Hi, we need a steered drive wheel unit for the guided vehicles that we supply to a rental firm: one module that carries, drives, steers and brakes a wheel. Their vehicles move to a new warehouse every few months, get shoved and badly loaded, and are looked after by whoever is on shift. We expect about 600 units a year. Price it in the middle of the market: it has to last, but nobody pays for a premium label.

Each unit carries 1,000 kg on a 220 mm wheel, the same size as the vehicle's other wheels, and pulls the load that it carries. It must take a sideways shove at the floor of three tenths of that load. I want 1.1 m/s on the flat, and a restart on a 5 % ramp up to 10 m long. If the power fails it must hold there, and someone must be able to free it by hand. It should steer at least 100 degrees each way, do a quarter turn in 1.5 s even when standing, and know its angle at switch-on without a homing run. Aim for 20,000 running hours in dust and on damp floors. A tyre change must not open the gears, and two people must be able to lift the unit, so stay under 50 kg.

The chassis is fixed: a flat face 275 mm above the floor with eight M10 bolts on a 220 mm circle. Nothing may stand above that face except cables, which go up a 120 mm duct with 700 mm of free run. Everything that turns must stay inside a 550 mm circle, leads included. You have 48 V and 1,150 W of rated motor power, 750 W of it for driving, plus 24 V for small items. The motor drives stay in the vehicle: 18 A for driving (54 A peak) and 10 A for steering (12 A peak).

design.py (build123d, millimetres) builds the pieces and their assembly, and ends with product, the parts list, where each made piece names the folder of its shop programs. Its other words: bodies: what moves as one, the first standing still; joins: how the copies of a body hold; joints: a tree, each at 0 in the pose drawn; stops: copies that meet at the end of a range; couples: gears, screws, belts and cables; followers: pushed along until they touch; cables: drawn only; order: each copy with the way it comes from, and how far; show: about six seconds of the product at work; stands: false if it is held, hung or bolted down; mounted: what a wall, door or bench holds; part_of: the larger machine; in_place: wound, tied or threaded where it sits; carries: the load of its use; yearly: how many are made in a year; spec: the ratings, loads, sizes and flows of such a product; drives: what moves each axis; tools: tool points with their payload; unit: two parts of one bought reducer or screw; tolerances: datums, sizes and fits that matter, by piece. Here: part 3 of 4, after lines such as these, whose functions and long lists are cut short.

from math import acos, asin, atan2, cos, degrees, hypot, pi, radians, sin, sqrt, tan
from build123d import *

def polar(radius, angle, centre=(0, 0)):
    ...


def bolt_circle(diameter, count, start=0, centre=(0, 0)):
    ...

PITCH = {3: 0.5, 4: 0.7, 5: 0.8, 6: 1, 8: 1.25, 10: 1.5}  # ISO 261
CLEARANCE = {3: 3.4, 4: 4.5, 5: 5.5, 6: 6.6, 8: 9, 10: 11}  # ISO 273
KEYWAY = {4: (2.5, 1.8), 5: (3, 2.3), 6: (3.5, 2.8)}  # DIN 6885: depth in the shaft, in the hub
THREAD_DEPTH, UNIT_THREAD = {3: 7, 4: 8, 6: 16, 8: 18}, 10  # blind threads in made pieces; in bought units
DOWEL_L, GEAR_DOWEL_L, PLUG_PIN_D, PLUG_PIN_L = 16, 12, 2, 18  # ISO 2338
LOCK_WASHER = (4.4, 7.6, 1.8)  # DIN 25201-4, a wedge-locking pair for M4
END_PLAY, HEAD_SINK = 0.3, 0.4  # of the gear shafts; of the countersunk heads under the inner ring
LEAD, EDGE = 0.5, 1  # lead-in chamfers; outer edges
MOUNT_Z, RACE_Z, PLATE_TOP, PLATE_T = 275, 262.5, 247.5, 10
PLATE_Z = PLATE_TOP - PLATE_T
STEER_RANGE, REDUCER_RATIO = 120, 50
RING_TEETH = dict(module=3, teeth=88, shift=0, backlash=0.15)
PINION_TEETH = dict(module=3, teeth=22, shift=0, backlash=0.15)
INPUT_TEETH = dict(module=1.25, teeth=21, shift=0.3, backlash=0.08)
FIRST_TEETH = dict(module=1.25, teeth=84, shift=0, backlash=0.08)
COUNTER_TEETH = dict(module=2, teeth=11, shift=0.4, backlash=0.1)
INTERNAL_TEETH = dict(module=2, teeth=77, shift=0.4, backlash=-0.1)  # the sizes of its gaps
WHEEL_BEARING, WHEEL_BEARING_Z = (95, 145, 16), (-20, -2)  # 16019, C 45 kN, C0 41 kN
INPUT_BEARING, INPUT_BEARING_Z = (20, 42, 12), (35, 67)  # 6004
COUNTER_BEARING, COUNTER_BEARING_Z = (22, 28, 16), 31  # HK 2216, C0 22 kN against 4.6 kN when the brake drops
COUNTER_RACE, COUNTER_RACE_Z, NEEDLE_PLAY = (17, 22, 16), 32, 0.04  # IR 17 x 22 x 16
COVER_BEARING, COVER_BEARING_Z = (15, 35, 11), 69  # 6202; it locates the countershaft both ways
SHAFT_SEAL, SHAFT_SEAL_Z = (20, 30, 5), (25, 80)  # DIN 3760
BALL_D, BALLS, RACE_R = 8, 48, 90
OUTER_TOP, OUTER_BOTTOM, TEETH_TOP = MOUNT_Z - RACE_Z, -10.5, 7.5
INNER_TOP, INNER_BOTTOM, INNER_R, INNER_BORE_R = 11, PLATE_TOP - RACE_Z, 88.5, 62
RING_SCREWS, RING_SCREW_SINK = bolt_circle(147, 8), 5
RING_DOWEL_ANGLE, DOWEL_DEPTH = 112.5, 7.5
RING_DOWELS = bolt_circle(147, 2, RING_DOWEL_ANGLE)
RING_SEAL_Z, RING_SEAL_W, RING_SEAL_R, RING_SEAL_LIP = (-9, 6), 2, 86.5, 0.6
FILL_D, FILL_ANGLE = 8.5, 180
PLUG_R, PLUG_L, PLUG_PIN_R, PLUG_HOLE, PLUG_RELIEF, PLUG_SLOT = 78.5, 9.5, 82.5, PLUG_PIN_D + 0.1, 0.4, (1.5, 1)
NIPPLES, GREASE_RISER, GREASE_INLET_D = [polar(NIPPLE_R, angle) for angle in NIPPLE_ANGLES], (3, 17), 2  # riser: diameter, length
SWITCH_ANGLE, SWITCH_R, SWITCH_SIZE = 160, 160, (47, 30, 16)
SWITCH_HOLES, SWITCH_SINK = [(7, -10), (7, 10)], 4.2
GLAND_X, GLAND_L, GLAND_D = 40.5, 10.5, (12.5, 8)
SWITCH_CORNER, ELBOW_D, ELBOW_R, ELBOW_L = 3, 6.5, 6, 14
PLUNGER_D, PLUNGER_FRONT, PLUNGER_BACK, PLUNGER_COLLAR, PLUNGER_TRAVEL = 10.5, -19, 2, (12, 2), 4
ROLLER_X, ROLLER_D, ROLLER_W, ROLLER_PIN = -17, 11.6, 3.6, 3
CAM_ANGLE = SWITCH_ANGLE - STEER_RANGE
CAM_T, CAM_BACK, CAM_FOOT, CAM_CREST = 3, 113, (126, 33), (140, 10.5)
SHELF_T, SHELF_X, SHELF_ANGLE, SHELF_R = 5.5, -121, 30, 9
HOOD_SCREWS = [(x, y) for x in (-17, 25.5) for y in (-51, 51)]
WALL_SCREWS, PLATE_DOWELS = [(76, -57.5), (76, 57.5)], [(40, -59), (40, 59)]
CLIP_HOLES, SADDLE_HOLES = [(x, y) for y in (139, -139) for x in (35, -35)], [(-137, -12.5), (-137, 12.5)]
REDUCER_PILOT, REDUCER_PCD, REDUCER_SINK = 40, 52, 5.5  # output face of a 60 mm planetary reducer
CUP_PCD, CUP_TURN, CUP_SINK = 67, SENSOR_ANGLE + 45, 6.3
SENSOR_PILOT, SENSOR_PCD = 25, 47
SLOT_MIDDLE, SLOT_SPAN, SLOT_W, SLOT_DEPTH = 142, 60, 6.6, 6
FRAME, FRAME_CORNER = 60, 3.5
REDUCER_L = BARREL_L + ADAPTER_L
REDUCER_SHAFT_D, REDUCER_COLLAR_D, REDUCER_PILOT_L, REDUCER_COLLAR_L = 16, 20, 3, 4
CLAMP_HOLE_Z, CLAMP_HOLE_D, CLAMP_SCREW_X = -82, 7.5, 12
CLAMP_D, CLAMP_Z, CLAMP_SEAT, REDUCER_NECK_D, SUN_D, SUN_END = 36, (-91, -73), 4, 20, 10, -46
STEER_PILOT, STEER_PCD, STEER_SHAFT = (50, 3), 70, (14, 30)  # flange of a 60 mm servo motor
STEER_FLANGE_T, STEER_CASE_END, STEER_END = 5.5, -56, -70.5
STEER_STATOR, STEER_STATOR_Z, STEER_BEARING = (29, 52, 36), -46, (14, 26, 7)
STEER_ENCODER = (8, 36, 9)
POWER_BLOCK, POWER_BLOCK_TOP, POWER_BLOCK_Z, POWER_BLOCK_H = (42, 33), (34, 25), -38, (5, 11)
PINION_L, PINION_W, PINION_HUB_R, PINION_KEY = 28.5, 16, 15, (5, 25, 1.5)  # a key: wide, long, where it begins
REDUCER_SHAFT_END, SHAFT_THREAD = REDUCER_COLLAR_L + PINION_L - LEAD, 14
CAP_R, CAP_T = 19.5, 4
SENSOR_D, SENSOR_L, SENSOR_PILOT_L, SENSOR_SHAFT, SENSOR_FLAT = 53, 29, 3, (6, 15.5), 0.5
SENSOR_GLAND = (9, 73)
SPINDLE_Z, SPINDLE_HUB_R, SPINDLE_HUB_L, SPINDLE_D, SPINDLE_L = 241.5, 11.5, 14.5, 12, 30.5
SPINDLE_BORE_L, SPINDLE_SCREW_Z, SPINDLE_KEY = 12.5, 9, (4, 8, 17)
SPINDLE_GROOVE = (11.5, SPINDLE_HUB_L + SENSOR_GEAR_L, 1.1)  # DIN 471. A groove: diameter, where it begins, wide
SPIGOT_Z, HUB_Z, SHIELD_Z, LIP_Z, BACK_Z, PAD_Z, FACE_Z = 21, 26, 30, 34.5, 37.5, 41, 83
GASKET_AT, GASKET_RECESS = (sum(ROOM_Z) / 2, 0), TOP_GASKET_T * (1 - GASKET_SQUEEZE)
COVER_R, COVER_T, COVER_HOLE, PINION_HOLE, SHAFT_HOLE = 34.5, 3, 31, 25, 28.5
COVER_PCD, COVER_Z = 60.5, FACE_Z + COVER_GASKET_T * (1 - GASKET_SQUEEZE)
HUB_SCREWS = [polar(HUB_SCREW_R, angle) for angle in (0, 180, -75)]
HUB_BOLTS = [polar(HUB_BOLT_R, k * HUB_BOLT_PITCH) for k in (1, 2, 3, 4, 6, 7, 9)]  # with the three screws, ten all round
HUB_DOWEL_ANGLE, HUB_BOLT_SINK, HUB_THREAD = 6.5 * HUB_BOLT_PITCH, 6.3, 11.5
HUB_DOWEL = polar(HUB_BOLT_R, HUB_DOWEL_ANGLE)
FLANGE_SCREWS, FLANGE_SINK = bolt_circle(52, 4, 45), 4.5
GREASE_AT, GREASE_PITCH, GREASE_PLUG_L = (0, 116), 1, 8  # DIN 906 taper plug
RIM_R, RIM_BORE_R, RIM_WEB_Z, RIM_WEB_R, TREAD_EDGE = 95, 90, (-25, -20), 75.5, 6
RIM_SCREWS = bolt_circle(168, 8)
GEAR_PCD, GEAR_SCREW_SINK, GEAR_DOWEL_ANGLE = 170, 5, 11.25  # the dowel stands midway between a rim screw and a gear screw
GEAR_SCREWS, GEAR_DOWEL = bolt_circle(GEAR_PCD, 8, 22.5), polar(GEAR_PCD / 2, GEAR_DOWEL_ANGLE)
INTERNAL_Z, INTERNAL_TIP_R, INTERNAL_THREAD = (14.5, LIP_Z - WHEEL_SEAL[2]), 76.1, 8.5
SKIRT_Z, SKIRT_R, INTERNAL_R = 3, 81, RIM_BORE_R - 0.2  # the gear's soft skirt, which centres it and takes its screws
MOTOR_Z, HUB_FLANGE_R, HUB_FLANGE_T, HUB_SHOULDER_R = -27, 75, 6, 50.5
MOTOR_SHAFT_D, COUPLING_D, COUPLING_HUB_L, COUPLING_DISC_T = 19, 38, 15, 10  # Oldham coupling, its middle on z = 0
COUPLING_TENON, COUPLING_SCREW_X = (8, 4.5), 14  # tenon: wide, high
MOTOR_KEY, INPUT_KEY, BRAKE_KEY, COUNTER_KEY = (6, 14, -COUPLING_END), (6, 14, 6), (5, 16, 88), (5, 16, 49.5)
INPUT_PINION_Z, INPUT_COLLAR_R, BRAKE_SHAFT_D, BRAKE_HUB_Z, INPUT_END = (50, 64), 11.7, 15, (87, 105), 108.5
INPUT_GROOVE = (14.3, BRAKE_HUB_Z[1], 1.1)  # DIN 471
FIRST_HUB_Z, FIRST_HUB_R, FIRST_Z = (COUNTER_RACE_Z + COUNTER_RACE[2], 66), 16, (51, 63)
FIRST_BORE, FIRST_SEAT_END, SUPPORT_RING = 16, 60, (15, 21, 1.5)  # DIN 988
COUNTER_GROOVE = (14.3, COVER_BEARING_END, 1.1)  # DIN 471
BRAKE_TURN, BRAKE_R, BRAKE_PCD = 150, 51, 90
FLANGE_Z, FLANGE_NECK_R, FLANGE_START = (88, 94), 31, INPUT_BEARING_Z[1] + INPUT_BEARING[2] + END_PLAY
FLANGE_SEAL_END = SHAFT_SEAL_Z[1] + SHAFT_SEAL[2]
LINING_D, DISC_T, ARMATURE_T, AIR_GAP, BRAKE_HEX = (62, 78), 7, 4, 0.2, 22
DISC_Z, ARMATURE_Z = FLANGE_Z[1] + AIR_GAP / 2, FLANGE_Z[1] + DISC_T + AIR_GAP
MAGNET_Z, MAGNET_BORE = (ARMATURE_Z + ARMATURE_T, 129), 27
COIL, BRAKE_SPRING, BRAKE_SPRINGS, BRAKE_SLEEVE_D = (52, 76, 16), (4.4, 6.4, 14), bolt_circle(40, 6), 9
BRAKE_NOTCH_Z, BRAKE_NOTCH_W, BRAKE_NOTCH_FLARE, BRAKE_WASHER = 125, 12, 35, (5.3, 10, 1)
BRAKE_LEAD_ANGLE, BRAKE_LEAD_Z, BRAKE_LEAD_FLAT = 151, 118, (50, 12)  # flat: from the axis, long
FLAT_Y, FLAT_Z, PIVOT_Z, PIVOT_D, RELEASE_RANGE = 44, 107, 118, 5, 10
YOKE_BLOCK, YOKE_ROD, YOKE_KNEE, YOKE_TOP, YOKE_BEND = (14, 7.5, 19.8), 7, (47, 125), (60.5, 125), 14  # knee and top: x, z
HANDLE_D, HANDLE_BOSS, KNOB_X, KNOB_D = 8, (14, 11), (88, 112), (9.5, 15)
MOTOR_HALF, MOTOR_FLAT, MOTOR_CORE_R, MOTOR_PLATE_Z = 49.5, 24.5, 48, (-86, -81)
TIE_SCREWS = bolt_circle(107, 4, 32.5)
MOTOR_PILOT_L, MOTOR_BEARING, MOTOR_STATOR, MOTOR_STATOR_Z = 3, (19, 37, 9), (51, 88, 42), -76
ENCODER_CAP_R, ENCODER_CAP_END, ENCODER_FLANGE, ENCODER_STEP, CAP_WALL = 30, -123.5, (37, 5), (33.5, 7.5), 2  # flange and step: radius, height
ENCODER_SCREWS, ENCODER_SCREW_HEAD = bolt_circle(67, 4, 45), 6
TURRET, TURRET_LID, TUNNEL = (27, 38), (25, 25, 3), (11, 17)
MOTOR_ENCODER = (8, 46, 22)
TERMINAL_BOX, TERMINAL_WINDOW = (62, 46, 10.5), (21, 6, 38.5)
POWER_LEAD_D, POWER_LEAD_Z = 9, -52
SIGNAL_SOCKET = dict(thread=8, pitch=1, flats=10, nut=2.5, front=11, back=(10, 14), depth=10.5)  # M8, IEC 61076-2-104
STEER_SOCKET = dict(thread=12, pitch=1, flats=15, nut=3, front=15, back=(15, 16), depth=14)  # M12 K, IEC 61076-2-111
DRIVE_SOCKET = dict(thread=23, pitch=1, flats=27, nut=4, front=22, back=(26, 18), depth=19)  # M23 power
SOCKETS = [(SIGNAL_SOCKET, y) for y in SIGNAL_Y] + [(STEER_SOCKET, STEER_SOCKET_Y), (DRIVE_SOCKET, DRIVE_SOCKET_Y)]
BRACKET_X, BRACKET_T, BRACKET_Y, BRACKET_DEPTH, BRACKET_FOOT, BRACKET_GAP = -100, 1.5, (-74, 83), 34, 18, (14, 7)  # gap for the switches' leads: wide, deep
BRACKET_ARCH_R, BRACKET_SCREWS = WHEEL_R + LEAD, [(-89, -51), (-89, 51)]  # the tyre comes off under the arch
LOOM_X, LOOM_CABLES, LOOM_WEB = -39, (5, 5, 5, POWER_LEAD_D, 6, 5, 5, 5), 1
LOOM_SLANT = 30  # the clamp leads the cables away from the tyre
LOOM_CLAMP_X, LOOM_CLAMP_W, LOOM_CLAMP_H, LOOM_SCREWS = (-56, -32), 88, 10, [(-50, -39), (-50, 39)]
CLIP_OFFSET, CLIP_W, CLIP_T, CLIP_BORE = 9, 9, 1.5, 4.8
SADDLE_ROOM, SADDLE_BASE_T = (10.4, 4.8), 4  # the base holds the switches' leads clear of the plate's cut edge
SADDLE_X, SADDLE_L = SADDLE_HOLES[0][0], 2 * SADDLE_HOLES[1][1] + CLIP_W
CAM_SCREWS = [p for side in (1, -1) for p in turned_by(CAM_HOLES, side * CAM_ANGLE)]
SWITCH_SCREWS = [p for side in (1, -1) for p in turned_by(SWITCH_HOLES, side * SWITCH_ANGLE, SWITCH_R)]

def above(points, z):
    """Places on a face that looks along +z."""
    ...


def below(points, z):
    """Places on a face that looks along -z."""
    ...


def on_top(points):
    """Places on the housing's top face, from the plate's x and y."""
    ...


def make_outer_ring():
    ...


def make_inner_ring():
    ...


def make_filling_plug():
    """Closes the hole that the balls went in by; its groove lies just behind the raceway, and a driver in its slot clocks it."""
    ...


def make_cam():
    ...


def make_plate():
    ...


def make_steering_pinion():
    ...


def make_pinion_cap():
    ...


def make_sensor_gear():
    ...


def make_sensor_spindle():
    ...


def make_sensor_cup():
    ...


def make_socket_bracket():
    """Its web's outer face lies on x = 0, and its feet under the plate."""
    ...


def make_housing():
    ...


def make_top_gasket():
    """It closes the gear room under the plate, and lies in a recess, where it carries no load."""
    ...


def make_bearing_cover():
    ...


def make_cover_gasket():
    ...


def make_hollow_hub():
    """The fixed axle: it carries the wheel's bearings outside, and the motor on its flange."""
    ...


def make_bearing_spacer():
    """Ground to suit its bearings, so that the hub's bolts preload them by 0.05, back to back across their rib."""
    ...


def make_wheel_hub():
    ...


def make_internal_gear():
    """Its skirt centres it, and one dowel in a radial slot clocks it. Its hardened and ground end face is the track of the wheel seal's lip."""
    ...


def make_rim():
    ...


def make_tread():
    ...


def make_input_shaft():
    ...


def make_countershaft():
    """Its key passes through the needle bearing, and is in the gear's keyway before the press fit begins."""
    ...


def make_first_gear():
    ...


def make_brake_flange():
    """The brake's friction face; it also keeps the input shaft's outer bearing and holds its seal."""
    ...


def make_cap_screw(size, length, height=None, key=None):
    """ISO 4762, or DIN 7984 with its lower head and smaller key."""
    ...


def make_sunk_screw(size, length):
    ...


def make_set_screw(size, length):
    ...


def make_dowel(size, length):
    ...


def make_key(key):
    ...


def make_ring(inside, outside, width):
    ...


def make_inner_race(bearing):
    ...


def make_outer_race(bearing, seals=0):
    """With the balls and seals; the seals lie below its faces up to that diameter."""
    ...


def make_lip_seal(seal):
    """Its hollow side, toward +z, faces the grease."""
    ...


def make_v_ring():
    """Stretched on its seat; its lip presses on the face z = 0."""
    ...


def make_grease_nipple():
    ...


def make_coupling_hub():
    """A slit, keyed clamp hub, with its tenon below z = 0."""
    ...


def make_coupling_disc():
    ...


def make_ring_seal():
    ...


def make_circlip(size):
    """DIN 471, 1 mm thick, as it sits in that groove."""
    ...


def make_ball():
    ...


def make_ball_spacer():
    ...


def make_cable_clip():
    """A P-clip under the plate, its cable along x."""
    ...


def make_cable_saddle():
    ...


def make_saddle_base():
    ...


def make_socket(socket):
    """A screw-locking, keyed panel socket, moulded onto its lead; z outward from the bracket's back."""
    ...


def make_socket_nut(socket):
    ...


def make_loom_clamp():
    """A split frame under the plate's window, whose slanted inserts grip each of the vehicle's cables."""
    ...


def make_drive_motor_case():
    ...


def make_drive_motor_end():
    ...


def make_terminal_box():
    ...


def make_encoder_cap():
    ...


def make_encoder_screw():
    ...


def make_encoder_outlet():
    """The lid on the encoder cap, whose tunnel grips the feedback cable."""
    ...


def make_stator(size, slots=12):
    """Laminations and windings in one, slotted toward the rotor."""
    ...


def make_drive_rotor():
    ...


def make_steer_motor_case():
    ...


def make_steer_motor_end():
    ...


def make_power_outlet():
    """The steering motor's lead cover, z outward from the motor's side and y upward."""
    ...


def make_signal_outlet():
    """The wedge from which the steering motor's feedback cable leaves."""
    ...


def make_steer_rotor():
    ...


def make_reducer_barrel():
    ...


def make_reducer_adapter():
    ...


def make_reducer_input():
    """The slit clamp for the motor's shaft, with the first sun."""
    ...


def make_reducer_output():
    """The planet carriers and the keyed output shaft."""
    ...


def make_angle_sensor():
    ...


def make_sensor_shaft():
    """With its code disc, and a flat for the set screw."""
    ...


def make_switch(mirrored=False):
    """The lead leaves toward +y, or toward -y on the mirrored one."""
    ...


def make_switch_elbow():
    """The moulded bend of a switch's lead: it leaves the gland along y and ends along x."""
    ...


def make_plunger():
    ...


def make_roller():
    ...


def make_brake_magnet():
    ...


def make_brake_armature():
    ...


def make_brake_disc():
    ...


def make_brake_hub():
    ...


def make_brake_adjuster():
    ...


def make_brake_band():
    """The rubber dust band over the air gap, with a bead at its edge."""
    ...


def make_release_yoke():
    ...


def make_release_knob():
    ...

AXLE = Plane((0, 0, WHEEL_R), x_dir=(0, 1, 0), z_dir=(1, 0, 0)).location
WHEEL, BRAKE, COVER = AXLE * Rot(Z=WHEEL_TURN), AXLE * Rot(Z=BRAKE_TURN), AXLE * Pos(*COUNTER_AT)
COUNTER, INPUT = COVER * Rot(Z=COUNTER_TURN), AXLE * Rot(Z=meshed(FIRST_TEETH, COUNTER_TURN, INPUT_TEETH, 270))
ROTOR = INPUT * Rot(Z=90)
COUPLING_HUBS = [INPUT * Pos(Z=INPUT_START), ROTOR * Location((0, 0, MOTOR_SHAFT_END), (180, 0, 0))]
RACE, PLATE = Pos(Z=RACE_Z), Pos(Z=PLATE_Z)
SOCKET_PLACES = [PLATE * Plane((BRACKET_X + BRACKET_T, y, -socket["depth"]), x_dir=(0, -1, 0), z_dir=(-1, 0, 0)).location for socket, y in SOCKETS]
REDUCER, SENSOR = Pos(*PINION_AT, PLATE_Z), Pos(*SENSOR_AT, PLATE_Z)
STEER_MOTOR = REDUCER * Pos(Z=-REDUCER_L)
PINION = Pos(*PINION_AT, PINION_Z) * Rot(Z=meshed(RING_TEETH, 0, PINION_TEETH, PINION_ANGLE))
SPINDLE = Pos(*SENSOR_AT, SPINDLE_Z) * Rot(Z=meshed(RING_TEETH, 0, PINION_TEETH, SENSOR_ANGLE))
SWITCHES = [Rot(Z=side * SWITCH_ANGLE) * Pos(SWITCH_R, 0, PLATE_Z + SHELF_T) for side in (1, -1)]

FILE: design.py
ELBOWS = [place * Location((GLAND_X, side * (SWITCH_SIZE[1] / 2 + GLAND_L), SWITCH_SIZE[2] / 2), (90 - 90 * side, 0, 0)) for place, side in zip(SWITCHES, (1, -1))]
SENSOR_TURN = SLOT_MIDDLE - 20
BALL_PITCH = 360 / BALLS


def seated(diameter, key):
    """Where a key lies on its shaft."""
    return Pos(diameter / 2 - KEYWAY[key[0]][0], 0, key[2])


def spread(frame, places, piece):
    return [frame * place * piece for place in places]


def levels(*heights):
    return [Pos(Z=z) for z in heights]


if __name__ == "__main__":
    shaft_seal = make_lip_seal(SHAFT_SEAL)
    assembly = Compound(children=[
        RACE * make_outer_ring(),  # Outer ring-1
        *spread(RACE, [Rot(Z=side * CAM_ANGLE) * Pos(CAM_BACK, 0, OUTER_BOTTOM - CAM_T) for side in (1, -1)], make_cam()),  # Cam
        *spread(RACE, below(CAM_SCREWS, OUTER_BOTTOM - CAM_T), make_sunk_screw(3, 8)),  # Cam screw
        RACE * make_inner_ring(),  # Inner ring-1
        *spread(RACE, levels(*RING_SEAL_Z), make_ring_seal()),  # Ring seal
        *spread(RACE, PolarLocations(RACE_R, BALLS, FILL_ANGLE), make_ball()),  # Ball
        *spread(RACE, [place * Rot(X=90) for place in PolarLocations(RACE_R * cos(pi / BALLS), BALLS, FILL_ANGLE + BALL_PITCH / 2)], make_ball_spacer()),  # Ball spacer
        RACE * Rot(Z=FILL_ANGLE) * Location((PLUG_R, 0, 0), (0, 90, 0)) * make_filling_plug(),  # Filling plug-1
        RACE * Pos(*polar(PLUG_PIN_R, FILL_ANGLE), INNER_BOTTOM) * make_dowel(PLUG_PIN_D, PLUG_PIN_L),  # Plug pin-1

        *spread(RACE, below(NIPPLES, INNER_BOTTOM), make_grease_nipple()),  # Grease nipple
        *spread(RACE, above(RING_SCREWS, INNER_TOP - RING_SCREW_SINK), make_cap_screw(8, 30, height=5, key=5)),  # Ring screw
        *spread(PLATE, above(RING_DOWELS, PLATE_T - DOWEL_DEPTH), make_dowel(6, DOWEL_L)),  # Ring dowel
        PLATE * make_plate(),  # Plate-1
        AXLE * on_top([GASKET_AT])[0] * Pos(Z=-GASKET_RECESS) * make_top_gasket(),  # Top gasket-1
        *spread(PLATE, above(HOOD_SCREWS, PLATE_T - HEAD_SINK), make_sunk_screw(10, 25)),  # Hood screw
        *spread(PLATE, above(WALL_SCREWS, PLATE_T - HEAD_SINK), make_sunk_screw(8, 25)),  # Case screw
        *spread(PLATE, above(PLATE_DOWELS, -DOWEL_DEPTH), make_dowel(6, DOWEL_L)),  # Plate dowel
        AXLE * make_housing(),  # Housing-1
        AXLE * Pos(*GREASE_AT, FACE_Z) * make_set_screw(8, GREASE_PLUG_L),  # Grease plug-1
        COVER * Pos(Z=FACE_Z) * make_cover_gasket(),  # Cover gasket-1
        COVER * make_bearing_cover(),  # Bearing cover-1
        *spread(COVER, above(bolt_circle(COVER_PCD, 6, 30), COVER_Z + COVER_T), make_sunk_screw(3, 8)),  # Cover screw
        COUNTER * make_countershaft(),  # Countershaft-1
        COUNTER * make_first_gear(),  # First gear-1
        COUNTER * seated(FIRST_BORE, COUNTER_KEY) * make_key(COUNTER_KEY),  # Gear key-1
        COUNTER * Pos(Z=COUNTER_GROOVE[1]) * make_circlip(COUNTER_GROOVE),  # Gear circlip-1
        *spread(COVER, levels(FIRST_HUB_Z[1], FIRST_HUB_Z[1] + SUPPORT_RING[2]), make_ring(SUPPORT_RING[0] + 0.1, *SUPPORT_RING[1:])),  # Support ring
        COVER * Pos(Z=COUNTER_RACE_Z) * make_ring(*COUNTER_RACE),  # Counter bearing inner-1
        COVER * Pos(Z=COUNTER_BEARING_Z) * make_ring(COUNTER_BEARING[0] + NEEDLE_PLAY, *COUNTER_BEARING[1:]),  # Counter bearing outer-1
        COVER * Pos(Z=COVER_BEARING_Z) * make_inner_race(COVER_BEARING),  # Cover bearing inner-1
        COVER * Pos(Z=COVER_BEARING_Z) * make_outer_race(COVER_BEARING),  # Cover bearing outer-1
        INPUT * make_input_shaft(),  # Input shaft-1
        *spread(AXLE, levels(*INPUT_BEARING_Z), make_inner_race(INPUT_BEARING)),  # Input bearing inner
        *spread(AXLE, levels(*INPUT_BEARING_Z), make_outer_race(INPUT_BEARING)),  # Input bearing outer
        AXLE * Pos(Z=SHAFT_SEAL_Z[0]) * shaft_seal,  # Shaft seal-1
        AXLE * Location((0, 0, FLANGE_SEAL_END), (180, 0, 0)) * shaft_seal,  # Shaft seal-2
        *spread(Location(), COUPLING_HUBS, make_coupling_hub()),  # Coupling hub
        INPUT * make_coupling_disc(),  # Coupling disc-1
        *spread(Location(), [hub * Location((-COUPLING_SCREW_X, CLAMP_SEAT, COUPLING_HUB_L / 2), (-90, 0, 0)) for hub in COUPLING_HUBS], make_cap_screw(4, 12)),  # Coupling screw
        *spread(Location(), [INPUT * seated(MOTOR_SHAFT_D, INPUT_KEY), ROTOR * seated(MOTOR_SHAFT_D, MOTOR_KEY)], make_key(MOTOR_KEY)),  # Coupling key
        AXLE * make_hollow_hub(),  # Hollow hub-1
        AXLE * Pos(*HUB_DOWEL, HUB_Z + DOWEL_DEPTH - DOWEL_L) * make_dowel(6, DOWEL_L),  # Hub dowel-1
        *spread(AXLE, above(HUB_SCREWS, PAD_Z), make_cap_screw(6, 25)),  # Hub screw
        *spread(AXLE, below(HUB_BOLTS, MOTOR_Z + HUB_BOLT_SINK), make_cap_screw(6, 55)),  # Hub bolt
        *spread(AXLE, levels(*WHEEL_BEARING_Z), make_inner_race(WHEEL_BEARING)),  # Wheel bearing inner
        *spread(AXLE, levels(*WHEEL_BEARING_Z), make_outer_race(WHEEL_BEARING, seals=132)),  # Wheel bearing outer
        AXLE * make_bearing_spacer(),  # Bearing spacer-1
        WHEEL * make_wheel_hub(),  # Wheel hub-1
        WHEEL * make_internal_gear(),  # Internal gear-1
        WHEEL * Pos(*GEAR_DOWEL, SKIRT_Z - GEAR_DOWEL_L / 2) * make_dowel(4, GEAR_DOWEL_L),  # Gear dowel-1
        *spread(WHEEL, below(GEAR_SCREWS, RIM_WEB_Z[1] + GEAR_SCREW_SINK), make_cap_screw(4, 25)),  # Gear screw
        WHEEL * make_rim(),  # Rim-1
        WHEEL * make_tread(),  # Tread-1
        *spread(WHEEL, below(RIM_SCREWS, RIM_WEB_Z[0]), make_cap_screw(6, 16)),  # Rim screw
        AXLE * Pos(Z=INTERNAL_Z[1]) * make_v_ring(),  # Wheel seal-1
        AXLE * make_drive_motor_case(),  # Drive motor case-1
        AXLE * make_drive_motor_end(),  # Drive motor end-1
        AXLE * Pos(Z=MOTOR_STATOR_Z) * make_stator(MOTOR_STATOR),  # Drive stator-1
        ROTOR * make_drive_rotor(),  # Drive rotor-1
        *spread(AXLE, levels(MOTOR_PLATE_Z[0], MOTOR_Z + MOTOR_PILOT_L - MOTOR_BEARING[2]), make_ring(*MOTOR_BEARING)),  # Drive motor bearing
        AXLE * Pos(Z=MOTOR_PLATE_Z[0] - MOTOR_ENCODER[2]) * make_ring(*MOTOR_ENCODER),  # Drive encoder-1
        AXLE * make_encoder_cap(),  # Encoder cap-1
        *spread(AXLE, below(ENCODER_SCREWS, MOTOR_PLATE_Z[0] - ENCODER_FLANGE[1]), make_encoder_screw()),  # Encoder screw
        AXLE * Pos(0, TURRET[1], ENCODER_CAP_END + 2 * EDGE) * make_encoder_outlet(),  # Encoder outlet-1
        AXLE * Pos(0, MOTOR_HALF, MOTOR_PLATE_Z[0]) * make_terminal_box(),  # Terminal box-1
        *spread(AXLE, below(TIE_SCREWS, MOTOR_PLATE_Z[0]), make_cap_screw(5, 65)),  # Tie screw
        AXLE * make_brake_flange(),  # Brake flange-1
        *spread(AXLE, above(FLANGE_SCREWS, FLANGE_Z[1] - FLANGE_SINK), make_cap_screw(4, 12)),  # Flange screw
        INPUT * seated(BRAKE_SHAFT_D, BRAKE_KEY) * make_key(BRAKE_KEY),  # Brake key-1
        INPUT * make_brake_hub(),  # Brake hub-1
        INPUT * Pos(Z=INPUT_GROOVE[1]) * make_circlip(INPUT_GROOVE),  # Brake circlip-1
        INPUT * make_brake_disc(),  # Brake disc-1
        BRAKE * make_brake_armature(),  # Brake armature-1
        BRAKE * make_brake_magnet(),  # Brake magnet-1
        BRAKE * Pos(Z=MAGNET_Z[0] + LEAD) * make_ring(*COIL),  # Brake coil-1
        *spread(BRAKE, above(BRAKE_SPRINGS, ARMATURE_Z + ARMATURE_T), make_ring(*BRAKE_SPRING)),  # Brake spring
        *spread(BRAKE, above(bolt_circle(BRAKE_PCD, 3), FLANGE_Z[1]), make_ring(CLEARANCE[5], BRAKE_SLEEVE_D, MAGNET_Z[0] - FLANGE_Z[1])),  # Brake sleeve
        BRAKE * Pos(Z=MAGNET_Z[1]) * make_brake_adjuster(),  # Brake adjuster-1
        BRAKE * make_brake_band(),  # Dust band-1
        BRAKE * make_release_yoke(),  # Release yoke-1
        BRAKE * Location((KNOB_X[0], 0, YOKE_TOP[1]), (0, 90, 0)) * make_release_knob(),  # Release knob-1
        *spread(BRAKE, above(bolt_circle(BRAKE_PCD, 3), BRAKE_NOTCH_Z), make_ring(*BRAKE_WASHER)),  # Brake washer
        *spread(BRAKE, above(bolt_circle(BRAKE_PCD, 3), BRAKE_NOTCH_Z + BRAKE_WASHER[2]), make_cap_screw(5, 40)),  # Brake screw
        REDUCER * make_reducer_barrel(),  # Reducer barrel-1
        REDUCER * make_reducer_adapter(),  # Reducer adapter-1
        REDUCER * make_reducer_input(),  # Reducer input-1
        REDUCER * Location((-CLAMP_SCREW_X, CLAMP_SEAT, CLAMP_HOLE_Z), (-90, 0, 0)) * make_cap_screw(4, 12),  # Clamp screw-1
        PINION * Pos(Z=-REDUCER_COLLAR_L) * make_reducer_output(),  # Reducer output-1
        *spread(REDUCER, above(bolt_circle(REDUCER_PCD, 4), PLATE_T - REDUCER_SINK), make_cap_screw(5, 12)),  # Reducer screw
        STEER_MOTOR * make_steer_motor_case(),  # Steer motor case-1
        STEER_MOTOR * make_steer_motor_end(),  # Steer motor end-1
        STEER_MOTOR * Pos(Z=STEER_STATOR_Z) * make_stator(STEER_STATOR),  # Steer stator-1
        STEER_MOTOR * make_steer_rotor(),  # Steer rotor-1
        *spread(STEER_MOTOR, levels(STEER_CASE_END, STEER_PILOT[1] - STEER_BEARING[2]), make_ring(*STEER_BEARING)),  # Steer motor bearing
        STEER_MOTOR * Pos(Z=STEER_CASE_END - STEER_ENCODER[2]) * make_ring(*STEER_ENCODER),  # Steer encoder-1
        STEER_MOTOR * Plane((-FRAME / 2, 0, POWER_BLOCK_Z), x_dir=(0, -1, 0), z_dir=(-1, 0, 0)).location * make_power_outlet(),  # Power outlet-1
        STEER_MOTOR * Pos(X=-FRAME / 2) * make_signal_outlet(),  # Signal outlet-1
        *spread(STEER_MOTOR, below(bolt_circle(STEER_PCD, 4, 45), -STEER_FLANGE_T), make_cap_screw(4, 12)),  # Steer motor screw
        PINION * seated(REDUCER_SHAFT_D, PINION_KEY) * make_key(PINION_KEY),  # Pinion key-1
        PINION * make_steering_pinion(),  # Steering pinion-1
        PINION * Pos(Z=PINION_L) * make_pinion_cap(),  # Pinion cap-1
        PINION * Pos(Z=PINION_L + CAP_T) * make_sunk_screw(5, 16),  # Pinion screw-1
        SENSOR * Rot(Z=SENSOR_TURN) * make_angle_sensor(),  # Angle sensor-1
        SPINDLE * Pos(Z=PLATE_Z - SPINDLE_Z) * make_sensor_shaft(),  # Sensor shaft-1
        *spread(SENSOR, above(bolt_circle(SENSOR_PCD, 2, SENSOR_TURN), PLATE_T - SLOT_DEPTH), make_cap_screw(3, 10)),  # Sensor screw
        SENSOR * Rot(Z=CUP_TURN) * make_sensor_cup(),  # Sensor cup-1
        *spread(SENSOR, above(bolt_circle(CUP_PCD, 4, CUP_TURN), PLATE_T - CUP_SINK), make_cap_screw(6, 16)),  # Cup screw
        SPINDLE * make_sensor_spindle(),  # Sensor spindle-1
        SPINDLE * Location((SENSOR_SHAFT[0] / 2 - SENSOR_FLAT + 8, 0, SPINDLE_SCREW_Z), (0, 90, 0)) * make_set_screw(4, 8),  # Spindle set screw-1
        SPINDLE * seated(SPINDLE_D, SPINDLE_KEY) * make_key(SPINDLE_KEY),  # Spindle key-1
        SPINDLE * Pos(Z=SPINDLE_HUB_L) * make_sensor_gear(),  # Sensor gear-1
        SPINDLE * Pos(Z=SPINDLE_GROOVE[1]) * make_circlip(SPINDLE_GROOVE),  # Spindle circlip-1
        SWITCHES[0] * make_switch(),  # Left switch-1
        SWITCHES[1] * make_switch(mirrored=True),  # Right switch-1
        *spread(Location(), ELBOWS, make_switch_elbow()),  # Switch elbow
        *spread(Pos(Z=SWITCH_SIZE[2] / 2), SWITCHES, make_plunger()),  # Plunger
        *spread(Pos(Z=SWITCH_SIZE[2] / 2), [place * Pos(X=ROLLER_X) for place in SWITCHES], make_roller()),  # Roller
        *spread(PLATE, above(SWITCH_SCREWS, SHELF_T + SWITCH_SIZE[2] - SWITCH_SINK), make_cap_screw(4, 16)),  # Switch screw
        PLATE * Pos(X=BRACKET_X) * make_socket_bracket(),  # Socket bracket-1
        *spread(PLATE, below(BRACKET_SCREWS, -BRACKET_T), make_ring(*LOCK_WASHER)),  # Bracket lock washer
        *spread(PLATE, below(BRACKET_SCREWS, -BRACKET_T - LOCK_WASHER[2]), make_cap_screw(4, 10)),  # Bracket screw
        *spread(Location(), SOCKET_PLACES[:-2], make_socket(SIGNAL_SOCKET)),  # Signal socket
        *spread(Pos(X=-BRACKET_T), SOCKET_PLACES[:-2], make_socket_nut(SIGNAL_SOCKET)),  # Signal socket nut
        SOCKET_PLACES[-2] * make_socket(STEER_SOCKET),  # Steer socket-1
        Pos(X=-BRACKET_T) * SOCKET_PLACES[-2] * make_socket_nut(STEER_SOCKET),  # Steer socket nut-1
        SOCKET_PLACES[-1] * make_socket(DRIVE_SOCKET),  # Drive socket-1
        Pos(X=-BRACKET_T) * SOCKET_PLACES[-1] * make_socket_nut(DRIVE_SOCKET),  # Drive socket nut-1
        PLATE * Pos(X=LOOM_X) * make_loom_clamp(),  # Loom clamp-1
        *spread(PLATE, below(LOOM_SCREWS, -LOOM_CLAMP_H), make_cap_screw(4, 16)),  # Loom screw
        *spread(PLATE, above(CLIP_HOLES[:2], 0), make_cable_clip()),  # Cable clip
        *spread(PLATE, below(CLIP_HOLES[:2], -CLIP_T), make_cap_screw(4, 6)),  # Clip screw
        PLATE * Pos(X=SADDLE_X) * make_saddle_base(),  # Saddle base-1
        PLATE * Pos(SADDLE_X, 0, -SADDLE_BASE_T) * make_cable_saddle(),  # Cable saddle-1
        *spread(PLATE, below(SADDLE_HOLES, -SADDLE_BASE_T - CLIP_T), make_cap_screw(4, 10)),  # Saddle screw
    ])


# ---------------------------------------------------------------- The product

X, Y, Z = [1, 0, 0], [0, 1, 0], [0, 0, 1]
MOTOR_SIDE, UNDER = [-1, 0, 0], [0, 0, -1]
DRIVE_MOTOR = "servo motor 48 V 750 W 18 A 3000 rpm 2.4 Nm with encoder, 100 mm frame"
STEER_SERVO = "servo motor 48 V 400 W 10 A 3000 rpm 1.27 Nm with encoder, 60 mm frame"
PLANETARY = "planetary reducer 50:1, two stages, 60 mm frame, 60 Nm rated, 16 mm keyed shaft on tapered rollers, 3 kN radial"
BRAKE_UNIT = "spring-applied brake 8 Nm 24 V 25 W with hand release"
LIMIT_SWITCH = "limit switch 24 V 3 A with sprung roller plunger and lead, 30 x 16 mm"
ANGLE_SENSOR = "multi-turn absolute encoder 24 V 1 W, 6 mm shaft, with lead"
WHEEL_BEARINGS = "ball bearing 16019-2RS 95 x 145 x 16"
SADDLE_CLAMP = "cable saddle clamp with base, for two 5 mm cables"


def copies(piece, count):
    return [f"{piece}-{k + 1}" for k in range(count)]


def rings(bearing, number=1):
    return [f"{bearing} bearing inner-{number}", f"{bearing} bearing outer-{number}"]


def made(piece, material, finish):
    return {piece: {"folder": piece.lower().replace(" ", "_"), "material": material, "finish": finish}}


def bought(name, finish, material, grams, **more):
    return {"bought": name, "finish": finish, "material": material, "grams": grams, **more}


def female(size, points, start, end):
    return [{"male": False, "d": size, "pitch": PITCH[size], "from": [x, y, start], "to": [x, y, end]} for x, y in points]


def socket_and_nut(piece, socket, name, grams, nut_grams):
    size, front = {"d": socket["thread"], "pitch": socket["pitch"], "from": [0, 0, 0]}, [0, 0, socket["front"]]
    return {piece: bought(name, "nickel", "brass C360", grams, threads=[{"male": True, **size, "to": front}]),
            f"{piece} nut": bought(f"lock nut M{socket['thread']} x {socket['pitch']}", "nickel", "brass C360", nut_grams,
                                   threads=[{"male": False, **size, "to": [0, 0, socket["nut"]]}])}


def put(what, way, travel):
    return {"put": [what] if isinstance(what, str) else what, "from": list(way), "travel": travel}


def group(name, first, *steps):
    return {"group": name, "steps": [{"put": first}, *steps]}


def point(frame, *at):
    return list((frame * Pos(*at)).position)


def heading(frame, *way):
    return list((frame * Pos(*way)).position - frame.position)


def hinge(name, on, moves, at, axis, **more):
    return {"name": name, "type": "hinge", "on": on, "moves": moves, "at": list(at), "axis": axis, **more}


def fed(copy, place):
    """A ball or spacer goes in through the filling hole and is pushed round the raceway."""
    return {**put(copy, X, 40), "turn": {"at": [0, 0, RACE_Z], "axis": Z, "angle": -place * BALL_PITCH}}


def cable(diameter, *stations):
    return {"d": diameter, "finish": "black rubber", "through": [["carrier", list(at), list(way)] for at, way in stations]}


def entry(number):
    """Where a lead goes into the back of its socket."""
    return point(SOCKET_PLACES[number], 0, 0, -SOCKETS[number][0]["back"][1]), MOTOR_SIDE


def signal_entry(number):
    """A signal lead rises behind its socket."""
    (x, y, z), way = entry(number)
    return [((x + SIGNAL_BEND, y, z - SIGNAL_BEND), Z), ((x, y, z), way)]


def switch_lead(elbow, side, number):
    """Back under the plate, through the saddle and the bracket's gap, and round into its socket."""
    y, z = side * SADDLE_ROOM[0] / 4, PLATE_Z - SADDLE_BASE_T - SADDLE_ROOM[1] / 2
    gap_z = PLATE_Z - BRACKET_GAP[1] / 2
    return cable(5, (point(elbow, ELBOW_L, ELBOW_R, 0), heading(elbow, 1, 0, 0)), ((-232, side * 37.5, 240.5), (-0.25, -side * 0.7, -0.65)), ((-221, side * 20, 230), (0.95, -side * 0.35, 0)),
                 ((SADDLE_X - CLIP_W, y, z), X), ((SADDLE_X + CLIP_W, y, z), X), ((BRACKET_X, y, gap_z), X), ((-83, y, gap_z), X),
                 ((-63, side * 22, 231), (0, side, -0.15)), entry(number))


CLIP_Y, CLIP_Z, SIGNAL_BEND = CLIP_HOLES[0][1] - CLIP_OFFSET, PLATE_Z - CLIP_T - CLIP_BORE / 2, 16
SOCKET_COPIES = copies("Signal socket", 6) + ["Steer socket-1", "Drive socket-1"]
SOCKET_NUTS = [copy.replace("-", " nut-") for copy in SOCKET_COPIES]
DRIVE_MOTOR_PARTS = ["Drive motor case-1", "Drive motor end-1", "Drive stator-1", "Drive rotor-1", *copies("Drive motor bearing", 2), "Drive encoder-1",
                     "Encoder cap-1", *copies("Encoder screw", 4), "Encoder outlet-1", "Terminal box-1"]
STEER_MOTOR_PARTS = ["Steer motor case-1", "Steer motor end-1", "Steer stator-1", "Steer rotor-1", *copies("Steer motor bearing", 2), "Steer encoder-1",
                     "Power outlet-1", "Signal outlet-1"]
BRAKE_PARTS = ["Brake magnet-1", "Brake armature-1", "Brake disc-1", "Brake coil-1", *copies("Brake spring", 6), *copies("Brake sleeve", 3), "Brake adjuster-1",
               "Dust band-1", "Release yoke-1", "Release knob-1"]
PLATED = ("Switch screw", "Pinion screw", "Tie screw", "Brake screw")
BLACK, GREY, BLUE = "#26272a paint", "#8b8e92 paint", "#4f8fd6 paint"

product = {
    "name": "AGV steering drive wheel, 220 mm, 1000 kg",
    "yearly": 600,
    "part_of": "automated guided vehicle",
    "stands": False,
    "mounted": ["Outer ring-1"],
    "pieces": {
        **made("Outer ring", "alloy steel 42CrMo4", "#5a5c5f phosphated steel"),
        **made("Inner ring", "alloy steel 42CrMo4", "steel"),
        **made("Filling plug", "alloy steel 42CrMo4", "steel"),
        **made("Cam", "mild steel S235", "zinc steel"),
        **made("Plate", "structural steel S355", "zinc steel"),
        **made("Top gasket", "rubber NBR", "black rubber"),
        **made("Cover gasket", "rubber NBR", "black rubber"),
        **made("Socket bracket", "steel DC01", "zinc steel"),
        **made("Housing", "cast steel", "#35363a paint"),
        **made("Bearing cover", "steel C45", "#55585c paint"),
        **made("Countershaft", "case-hardening steel 16MnCr5", "steel"),
        **made("First gear", "case-hardening steel 16MnCr5", "steel"),
        **made("Input shaft", "case-hardening steel 16MnCr5", "steel"),
        **made("Bearing spacer", "steel C45", "steel"),
        **made("Hollow hub", "steel C45", "zinc steel"),
        **made("Wheel hub", "steel C45", "blackened steel"),
        **made("Internal gear", "alloy steel 42CrMo4", "steel"),
        **made("Rim", "structural steel S355", GREY),
        **made("Tread", "rubber", "#e8914a rubber"),
        **made("Brake flange", "steel C45", "zinc steel"),
        **made("Steering pinion", "alloy steel 42CrMo4", "blackened steel"),
        **made("Pinion cap", "steel C45", "zinc steel"),
        **made("Sensor cup", "aluminium 6061-T6", "aluminium"),
        **made("Sensor spindle", "stainless steel 303", "stainless steel"),
        **made("Sensor gear", "acetal (POM)", "#d4d6d6 plastic"),
        "Ball": {"bought": "BALL 8"},
        "Ball spacer": bought("slewing ring spacer for 8 mm balls", "white plastic", "PA6", 0.2),
        "Ring seal": bought("slewing ring lip seal 173 x 183 x 2", "black rubber", "rubber NBR", 5),
        "Wheel seal": bought("V-ring seal, profile A, 4 mm section, sold to size for a 165 seat", "black rubber", "rubber NBR", 15),
        "Shaft seal": bought("radial lip seal DIN 3760 20 x 30 x 5", "black rubber", "rubber NBR", 3),
        **{f"{name} bearing {ring}": {"bought": f"BEARING {number}"} for name, number in (("Input", 6004), ("Cover", 6202)) for ring in ("inner", "outer")},
        "Counter bearing inner": bought("needle bearing inner ring IR 17 x 22 x 16", "steel", "bearing steel 100Cr6", 19),
        "Counter bearing outer": bought("drawn cup needle roller bearing HK 2216, 22 x 28 x 16", "steel", "bearing steel 100Cr6", 24),
        "Wheel bearing inner": bought(WHEEL_BEARINGS, "steel", "bearing steel 100Cr6", 320),
        "Wheel bearing outer": bought(WHEEL_BEARINGS, "steel", "bearing steel 100Cr6", 570),
        "Support ring": bought("support washer DIN 988 S 15 x 21 x 1.5", "steel", "spring steel", 2),
        "Bracket lock washer": bought("wedge-locking washer pair DIN 25201-4 for M4, 4.4 x 7.6 x 1.8", "zinc steel", "steel", 0.4),
        "Coupling hub": bought("Oldham coupling hub 38 mm, slit clamp with keyway, bore 19", "aluminium", "aluminium 7075-T6", 34,
                               threads=[{"male": False, "d": 4, "pitch": PITCH[4], "from": [-COUPLING_SCREW_X, -EDGE, COUPLING_HUB_L / 2],
                                         "to": [-COUPLING_SCREW_X, -EDGE - UNIT_THREAD, COUPLING_HUB_L / 2]}]),
        "Coupling disc": bought("Oldham coupling disc 38 mm, 28 Nm", "black plastic", "acetal (POM)", 9),
        "Grease nipple": bought("grease nipple DIN 71412 A M6", "zinc steel", "steel", 3, threads=[{"male": True, "d": 6, "pitch": PITCH[6], "from": [0, 0, 0], "to": [0, 0, -5.5]}]),
        **{f"{name} circlip": bought(f"circlip DIN 471 {size} x 1", "blackened steel", "spring steel", 0.7, flexible=True) for name, size in (("Gear", 15), ("Brake", 15), ("Spindle", 12))},
        **{f"{name} key": bought(f"parallel key DIN 6885 A {w} x {w} x {length}", "steel", "steel C45", grams)
           for name, (w, length, _), grams in (("Gear", COUNTER_KEY, 3), ("Coupling", MOTOR_KEY, 4), ("Brake", BRAKE_KEY, 3), ("Pinion", PINION_KEY, 4), ("Spindle", SPINDLE_KEY, 1))},
        "Grease plug": bought("taper screw plug DIN 906 M8 x 1", "blackened steel", "steel", 2.5,
                              threads=[{"male": True, "d": 8, "pitch": GREASE_PITCH, "from": [0, 0, 0], "to": [0, 0, -GREASE_PLUG_L]}]),
        "Ring screw": bought("low head cap screw DIN 7984 M8 x 30, grade 10.9", "zinc steel", "bolt steel 23MnB4", 15,
                             threads=[{"male": True, "d": 8, "pitch": PITCH[8], "from": [0, 0, -8], "to": [0, 0, -30]}]),
        **{piece: {"bought": name} | ({"finish": "zinc steel"} if piece in PLATED else {}) for name, pieces in {
            "ISO10642 M3x8": ["Cam screw", "Cover screw"], "ISO10642 M5x16": ["Pinion screw"], "ISO10642 M8x25": ["Case screw"], "ISO10642 M10x25": ["Hood screw"],
            "ISO4762 M3x10": ["Sensor screw"], "ISO4762 M4x6": ["Clip screw"], "ISO4762 M4x10": ["Bracket screw", "Saddle screw"],
            "ISO4762 M4x12": ["Flange screw", "Steer motor screw", "Clamp screw", "Coupling screw"], "ISO4762 M4x16": ["Switch screw", "Loom screw"], "ISO4762 M4x25": ["Gear screw"],
            "ISO4762 M5x12": ["Reducer screw"], "ISO4762 M5x40": ["Brake screw"], "ISO4762 M5x65": ["Tie screw"], "ISO7089 M5": ["Brake washer"],
            "ISO4762 M6x16": ["Rim screw", "Cup screw"], "ISO4762 M6x25": ["Hub screw"], "ISO4762 M6x55": ["Hub bolt"], "ISO4026 M4x8": ["Spindle set screw"],
            "ISO2338 2x18": ["Plug pin"], "ISO2338 4x12": ["Gear dowel"], "ISO2338 6x16": ["Ring dowel", "Plate dowel", "Hub dowel"]}.items() for piece in pieces},
        "Drive motor case": bought(DRIVE_MOTOR, BLACK, "aluminium 6063-T6", 390),
        "Drive motor end": bought(DRIVE_MOTOR, BLACK, "aluminium A380", 110),
        "Drive stator": bought(DRIVE_MOTOR, "copper", "steel", 1200),
        "Drive rotor": bought(DRIVE_MOTOR, "steel", "steel", 750),
        "Drive motor bearing": bought(DRIVE_MOTOR, "steel", "bearing steel 100Cr6", 40),
        "Drive encoder": bought(DRIVE_MOTOR, "green plastic", "PBT-GF30", 70),
        "Encoder cap": bought(DRIVE_MOTOR, BLACK, "aluminium A380", 90),
        "Encoder screw": bought(DRIVE_MOTOR, "zinc steel", "steel", 0.6),
        "Encoder outlet": bought(DRIVE_MOTOR, "#55585c paint", "aluminium A380", 7),
        "Terminal box": bought(DRIVE_MOTOR, "#55585c paint", "aluminium A380", 27),
        "Steer motor case": bought(STEER_SERVO, BLACK, "aluminium 6063-T6", 200),
        "Steer motor end": bought(STEER_SERVO, BLACK, "aluminium A380", 100),
        "Steer stator": bought(STEER_SERVO, "copper", "steel", 400),
        "Steer rotor": bought(STEER_SERVO, "steel", "steel", 240),
        "Steer motor bearing": bought(STEER_SERVO, "steel", "bearing steel 100Cr6", 15),
        "Steer encoder": bought(STEER_SERVO, "green plastic", "PBT-GF30", 20),
        "Power outlet": bought(STEER_SERVO, GREY, "aluminium A380", 25),
        "Signal outlet": bought(STEER_SERVO, "aluminium", "aluminium A380", 9),
        "Reducer barrel": bought(PLANETARY, "#c4c5c8 nickel steel", "steel", 650, threads=female(5, bolt_circle(REDUCER_PCD, 4), 0, -UNIT_THREAD)),
        "Reducer adapter": bought(PLANETARY, GREY, "aluminium 6061-T6", 120, threads=female(4, bolt_circle(STEER_PCD, 4, 45), -REDUCER_L, UNIT_THREAD - REDUCER_L)),
        "Reducer input": bought(PLANETARY, "steel", "steel", 130, threads=[{"male": False, "d": 4, "pitch": PITCH[4], "from": [-CLAMP_SCREW_X, -EDGE, CLAMP_HOLE_Z],
                                                                             "to": [-CLAMP_SCREW_X, -EDGE - UNIT_THREAD, CLAMP_HOLE_Z]}]),

        "Reducer output": bought(PLANETARY, "steel", "steel", 400, threads=female(5, [(0, 0)], REDUCER_SHAFT_END, REDUCER_SHAFT_END - SHAFT_THREAD)),
        "Brake magnet": bought(BRAKE_UNIT, BLACK, "steel", 950),
        "Brake coil": bought(BRAKE_UNIT, "copper", "copper", 200),
        "Brake armature": bought(BRAKE_UNIT, "steel", "steel", 225),
        "Brake disc": bought(BRAKE_UNIT, "brown plastic", "phenolic laminate", 60),
        "Brake hub": bought(BRAKE_UNIT, "steel", "steel", 32),
        "Brake spring": bought(BRAKE_UNIT, "steel", "spring steel", 1),
        "Brake sleeve": bought(BRAKE_UNIT, "steel", "steel", 3),
        "Brake adjuster": bought(BRAKE_UNIT, "#55585c paint", "steel", 85),
        "Dust band": bought(BRAKE_UNIT, "black rubber", "rubber NBR", 12),
        "Release yoke": bought(BRAKE_UNIT, "zinc steel", "steel", 110),
        "Release knob": bought(BRAKE_UNIT, "black plastic", "bakelite", 3),
        "Angle sensor": bought(ANGLE_SENSOR, BLACK, "aluminium 6061-T6", 150, threads=female(3, bolt_circle(SENSOR_PCD, 2), 0, -UNIT_THREAD)),
        "Sensor shaft": bought(ANGLE_SENSOR, "stainless steel", "stainless steel 304", 10),
        "Left switch": bought(LIMIT_SWITCH, BLUE, "zinc", 90),
        "Right switch": bought(LIMIT_SWITCH, BLUE, "zinc", 90),
        "Plunger": bought(LIMIT_SWITCH, BLUE, "steel", 12),
        "Roller": bought(LIMIT_SWITCH, "steel", "steel", 3),
        "Switch elbow": bought(LIMIT_SWITCH, "black rubber", "PVC", 1),
        **socket_and_nut("Signal socket", SIGNAL_SOCKET, "M8 panel socket, keyed, screw-locking, screened, IP67, 3 to 8 poles, 1.5 A", 8, 0.8),
        **socket_and_nut("Steer socket", STEER_SOCKET, "M12 K-coded power panel socket, screw-locking, screened, IP67, 3 + PE, 16 A", 21, 2),
        **socket_and_nut("Drive socket", DRIVE_SOCKET, "M23 power panel socket, keyed, screw-locking, screened, IP67, 3 + PE, 30 A, 60 A for 10 s", 70, 7),
        "Loom clamp": bought(f"split cable entry frame, angled {LOOM_SLANT} degrees, with strain-relief inserts for 8 cables and sleeved fixing holes", "black plastic", "PA6-GF30", 25),
        "Cable clip": bought("P-clip for 5 mm cable", "black plastic", "PA6", 0.5),
        "Cable saddle": bought(SADDLE_CLAMP, "black plastic", "PA6", 1),
        "Saddle base": bought(SADDLE_CLAMP, "black plastic", "PA6", 1),
    },
    "bodies": {
        "chassis": ["Outer ring-1", *copies("Cam", 2), *copies("Cam screw", 4)],
        "carrier": ["Inner ring-1", *copies("Ring seal", 2), *copies("Ball", BALLS), *copies("Ball spacer", BALLS), "Filling plug-1", "Plug pin-1", *copies("Ring screw", 8),
                    *copies("Grease nipple", 2), *copies("Ring dowel", 2), "Plate-1", "Top gasket-1", *copies("Hood screw", 4), *copies("Case screw", 2), *copies("Plate dowel", 2), "Housing-1", "Grease plug-1",
                    "Cover gasket-1", "Bearing cover-1", *copies("Cover screw", 6), "Counter bearing outer-1", "Cover bearing outer-1", *copies("Input bearing outer", 2),
                    *copies("Shaft seal", 2), "Hollow hub-1", "Hub dowel-1", *copies("Hub screw", 3), *copies("Hub bolt", 7), *copies("Wheel bearing inner", 2), "Bearing spacer-1", "Wheel seal-1",
                    *(part for part in DRIVE_MOTOR_PARTS + STEER_MOTOR_PARTS + BRAKE_PARTS if not part.startswith(("Drive rotor", "Steer rotor", "Brake disc", "Release"))),
                    *copies("Tie screw", 4), "Brake flange-1", *copies("Flange screw", 4), *copies("Brake screw", 3), "Reducer barrel-1", "Reducer adapter-1", *copies("Reducer screw", 4),
                    *copies("Steer motor screw", 4), "Angle sensor-1", *copies("Sensor screw", 2), "Sensor cup-1", *copies("Cup screw", 4), "Left switch-1", "Right switch-1",
                    *copies("Switch elbow", 2), *copies("Switch screw", 4), *copies("Brake washer", 3), "Socket bracket-1", *copies("Bracket screw", 2), *copies("Bracket lock washer", 2),
                    *SOCKET_COPIES, *SOCKET_NUTS, "Loom clamp-1", *copies("Loom screw", 2), *copies("Cable clip", 2), *copies("Clip screw", 2),
                    "Saddle base-1", "Cable saddle-1", *copies("Saddle screw", 2)],
        "wheel": ["Wheel hub-1", *copies("Wheel bearing outer", 2), "Internal gear-1", "Gear dowel-1", *copies("Gear screw", 8), "Rim-1", "Tread-1", *copies("Rim screw", 8)],
        "countershaft": ["Countershaft-1", "First gear-1", "Gear key-1", *copies("Support ring", 2), "Gear circlip-1", "Counter bearing inner-1", "Cover bearing inner-1"],
        "drive rotor": ["Drive rotor-1", *copies("Coupling hub", 2), "Coupling disc-1", *copies("Coupling screw", 2), *copies("Coupling key", 2), "Input shaft-1",
                        *copies("Input bearing inner", 2), "Brake key-1", "Brake hub-1", "Brake circlip-1", "Brake disc-1"],
        "pinion": ["Reducer output-1", "Pinion key-1", "Steering pinion-1", "Pinion cap-1", "Pinion screw-1"],
        "steer rotor": ["Steer rotor-1", "Reducer input-1", "Clamp screw-1"],
        "sensor gear": ["Sensor shaft-1", "Sensor spindle-1", "Spindle set screw-1", "Spindle key-1", "Sensor gear-1", "Spindle circlip-1"],
        "release": ["Release yoke-1", "Release knob-1"],
        "left plunger": ["Plunger-1", "Roller-1"],
        "right plunger": ["Plunger-2", "Roller-2"],
    },
    # Every screw goes in with medium-strength thread locker; the ten M6 of the hollow hub are grade 10.9, tightened to 13 Nm, and the rim's eight grade 12.9, to 15 Nm.
    # The internal gear's eight M4 are grade 12.9, tightened to 4 Nm: their grip carries 400 Nm, against the brake's 224.
    # A ball bearing's other ring is a sliding fit, against a shoulder, cover or spacer.
    "joins": [
        ["Tread-1", "Rim-1", "overmould"], ["Reducer input-1", "Steer rotor-1", "clamp"],
        ["Coupling hub-1", "Input shaft-1", "clamp"], ["Coupling hub-2", "Drive rotor-1", "clamp"],
        *([a, b, "press"] for a, b in (
            ("First gear-1", "Countershaft-1"), ("Counter bearing inner-1", "Countershaft-1"), ("Cover bearing inner-1", "Countershaft-1"),
            ("Counter bearing outer-1", "Housing-1"), ("Shaft seal-1", "Housing-1"), ("Shaft seal-2", "Brake flange-1"), ("Wheel seal-1", "Housing-1"))),
        *([copy, seat, "press"] for piece, seat in (("Input bearing inner", "Input shaft-1"), ("Wheel bearing outer", "Wheel hub-1")) for copy in copies(piece, 2)),
        # Dowels are a light drive fit, m6 in H7, and shut in at both ends
        ["Plug pin-1", "Inner ring-1", "press"], ["Hub dowel-1", "Housing-1", "press"], ["Gear dowel-1", "Wheel hub-1", "press"],
        *([copy, seat, "press"] for piece, seat in (("Ring dowel", "Plate-1"), ("Plate dowel", "Housing-1")) for copy in copies(piece, 2)),
    ],
    "joints": [
        hinge("steer", "chassis", "carrier", (0, 0, RACE_Z), Z, range=[-STEER_RANGE, STEER_RANGE]),
        hinge("wheel", "carrier", "wheel", AXLE.position, X),
        hinge("countershaft", "carrier", "countershaft", point(COVER, 0, 0, FIRST_Z[0]), X),
        hinge("drive rotor", "carrier", "drive rotor", point(AXLE, 0, 0, FIRST_Z[0]), X),
        hinge("pinion", "carrier", "pinion", REDUCER.position, Z),
        hinge("steer rotor", "carrier", "steer rotor", STEER_MOTOR.position, Z),
        hinge("sensor gear", "carrier", "sensor gear", SENSOR.position, Z),
        hinge("brake release", "carrier", "release", point(BRAKE, 0, 0, PIVOT_Z), heading(BRAKE, 0, -1, 0), range=[0, RELEASE_RANGE], holds_by="hand"),
        *({"name": name, "type": "slide", "on": "carrier", "moves": name, "at": point(frame, 0, 0, SWITCH_SIZE[2] / 2), "axis": heading(frame, 1, 0, 0), "range": [0, PLUNGER_TRAVEL]}
          for name, frame in zip(("left plunger", "right plunger"), SWITCHES)),
    ],
    "stops": [
        # The yoke's travel ends when its pull bolts have drawn the armature onto the magnet, and the brake's springs bring it back
        {"joint": "brake release", "at": RELEASE_RANGE, "between": ["Release yoke-1", "Brake magnet-1"]},
        *({"joint": f"{side.lower()} plunger", "at": at, "between": [f"Plunger-{k}", f"{side} switch-1"]} for k, side in ((1, "Left"), (2, "Right")) for at in (0, PLUNGER_TRAVEL)),
    ],
    "couples": [
        {"follows": "pinion", "drive": "steer", "ratio": RING_TEETH["teeth"] / PINION_TEETH["teeth"], "between": ["Steering pinion-1", "Outer ring-1"]},
        {"follows": "sensor gear", "drive": "steer", "ratio": RING_TEETH["teeth"] / PINION_TEETH["teeth"], "between": ["Sensor gear-1", "Outer ring-1"]},
        {"follows": "steer rotor", "drive": "pinion", "ratio": REDUCER_RATIO, "between": ["Reducer input-1", "Reducer output-1"], "unit": True},
        {"follows": "countershaft", "drive": "wheel", "ratio": INTERNAL_TEETH["teeth"] / COUNTER_TEETH["teeth"], "between": ["Countershaft-1", "Internal gear-1"]},
        {"follows": "drive rotor", "drive": "countershaft", "ratio": -FIRST_TEETH["teeth"] / INPUT_TEETH["teeth"], "between": ["Input shaft-1", "First gear-1"]},
    ],
    "followers": [{"joint": "left plunger", "between": ["Roller-1", "Cam-1"], "toward": -1}, {"joint": "right plunger", "between": ["Roller-2", "Cam-2"], "toward": -1}],
    # Steering: 1.27 Nm x 200 x 0.85, which is 54 Nm and 1.7 kN at the reducer's shaft; the drive holds the peak to 65 Nm and 2.1 kN. Traction: 2.4 Nm x 28 x 0.86.
    "drives": [
        {"joint": "steer", "by": ["Steer stator-1", "Steer rotor-1"], "rated": 215, "peak": 260, "speed": 90},
        {"joint": "wheel", "by": ["Drive stator-1", "Drive rotor-1"], "rated": 58, "peak": 174, "speed": 642, "brake": True},
    ],
    # The vehicle's eight cables hang free for 700 mm above the ring's bore and take the steering's twist there. The loom clamp grips each as it leaves the plate's window,
    # so they turn with the plate from there on: they slant away from the tyre, pass under the bracket and screw onto its sockets with right-angle plugs. Rails, all from the vehicle:
    #   48 V battery: traction servo drive 18 A (54 A peak) behind a slow 30 A fuse, steering servo drive 10 A (12 A peak) behind 15 A
    #   24 V control supply, fused at 2 A: brake coil 1 A with a suppressor, limit switches, angle sensor
    #   5 V from each servo drive, 0.2 A: its motor's serial encoder
    # Leads, each to a socket of its own, with its screen on the shell: 1 traction drive to its motor (3 x 2.5 mm2 and the frame's earth); 2 traction encoder to that drive (8 poles);
    #   3 steering drive to its motor (3 x 1 mm2 and earth); 4 steering encoder to that drive (8 poles); 5 the traction drive's brake output to the coil (3 poles);
    #   6 angle sensor, zeroed by its preset, to the vehicle's CAN (5 poles); 7, 8 normally closed limits to the steering drive's limit inputs (4 poles).
    # A limit opens on its cam's ramp, 6 degrees before the end, which is the way that the drive needs to stop. The drive latches it, as it does a broken wire:
    #   it halts on the crest, at 120 degrees, and can then only steer back. With the angle sensor beyond 120 degrees it doesn't start.
    "cables": [
        cable(POWER_LEAD_D, (point(AXLE, TERMINAL_BOX[0] / 2 - EDGE, MOTOR_HALF + TERMINAL_BOX[2] / 2, POWER_LEAD_Z), Y), ((-52, 61, 190), (0.03, 0.3, 1)), entry(7)),
        cable(5, (point(AXLE, 0, TURRET[1] + TURRET_LID[2] + LEAD, ENCODER_CAP_END + 2 * EDGE), MOTOR_SIDE), ((-139, 0, 169), Z), ((-120, -6, 190), (1, -0.25, 0.15)),
              ((-85, -14, 195), X), *signal_entry(2)),
        cable(6, (point(STEER_MOTOR, -FRAME / 2 - POWER_BLOCK_H[0], 0, POWER_BLOCK_Z + POWER_BLOCK[1] / 2), Z), ((-144, -104, 144), (0, 1, 0.2)), ((-127, -84, 159), (0.8, 0.1, 0.6)),
              ((-80, -76, 184), (1, 0.2, 0.4)), ((-63, -67, 204), (0, 0.3, 1)), entry(6)),
        cable(5, (point(STEER_MOTOR, -FRAME / 2 - 8, 0, -62), (-0.9, 0, 0.42)), ((-162, -105, 87), (0.1, 1, 0.1)), ((-138, -85, 93), (1, 0.2, 0.3)), ((-106, -76, 135), (0.4, 0.2, 1)),
              ((-78, -50, 184), (0.35, 0.7, 0.65)), *signal_entry(1)),
        cable(5, (point(BRAKE, *polar(BRAKE_LEAD_FLAT[0], BRAKE_LEAD_ANGLE), BRAKE_LEAD_Z), heading(BRAKE, *polar(1, BRAKE_LEAD_ANGLE), 0)), ((118, 72, 48), Y),
              ((118, 110, 80), (0, 0.5, 0.87)), ((94, 122, 180), (-0.4, 0.05, 1)), ((CLIP_HOLES[0][0] + CLIP_W, CLIP_Y, CLIP_Z), MOTOR_SIDE),
              ((CLIP_HOLES[1][0] - CLIP_W / 2, CLIP_Y, CLIP_Z), MOTOR_SIDE), ((-61, 108, 224), (-0.15, -0.8, -0.55)), ((-68, 52, 192), (0, -1, -0.1)), *signal_entry(4)),
        cable(5, (point(SENSOR, 0, 0, -SENSOR_GLAND[1]), UNDER), ((-100, 108, 146), (0.45, -0.9, 0)), ((-86, 80, 170), (0.25, -0.6, 0.75)), ((-74, 38, 189), (0.2, -1, 0.15)), *signal_entry(3)),
        switch_lead(ELBOWS[0], 1, 5),
        switch_lead(ELBOWS[1], -1, 0),
    ],
    "order": [
        {"put": ["Housing-1"]},
        put(rings("Input"), X, 55), put("Counter bearing outer-1", X, 60), put("Input shaft-1", X, 85), put(rings("Input", 2), X, 50),
        group("countershaft", ["Countershaft-1"], put("Counter bearing inner-1", X, 55), put("Gear key-1", heading(COUNTER, 1, 0, 0), 10)),
        # The shaft's thin end picks up the gear, its key clocks it, and a tube through the cover's bore backs it for the last 12 mm
        put("First gear-1", Z, 125), put("@countershaft", MOTOR_SIDE, 120), put("Support ring-1", X, 25), put("Support ring-2", X, 25), put(rings("Cover"), X, 25),
        put("Gear circlip-1", X, 15), put("Cover gasket-1", X, 30), put("Bearing cover-1", X, 45), put(copies("Cover screw", 6), X, 15), put("Grease plug-1", X, 15),
        put("Shaft seal-1", MOTOR_SIDE, 35), put("Coupling key-1", heading(INPUT, 1, 0, 0), 10), put("Coupling hub-1", MOTOR_SIDE, 60),
        put("Coupling screw-1", heading(COUPLING_HUBS[0], 0, 1, 0), 25), put("Coupling disc-1", MOTOR_SIDE, 40), put("Hub dowel-1", MOTOR_SIDE, 20), put("Wheel seal-1", MOTOR_SIDE, 75),
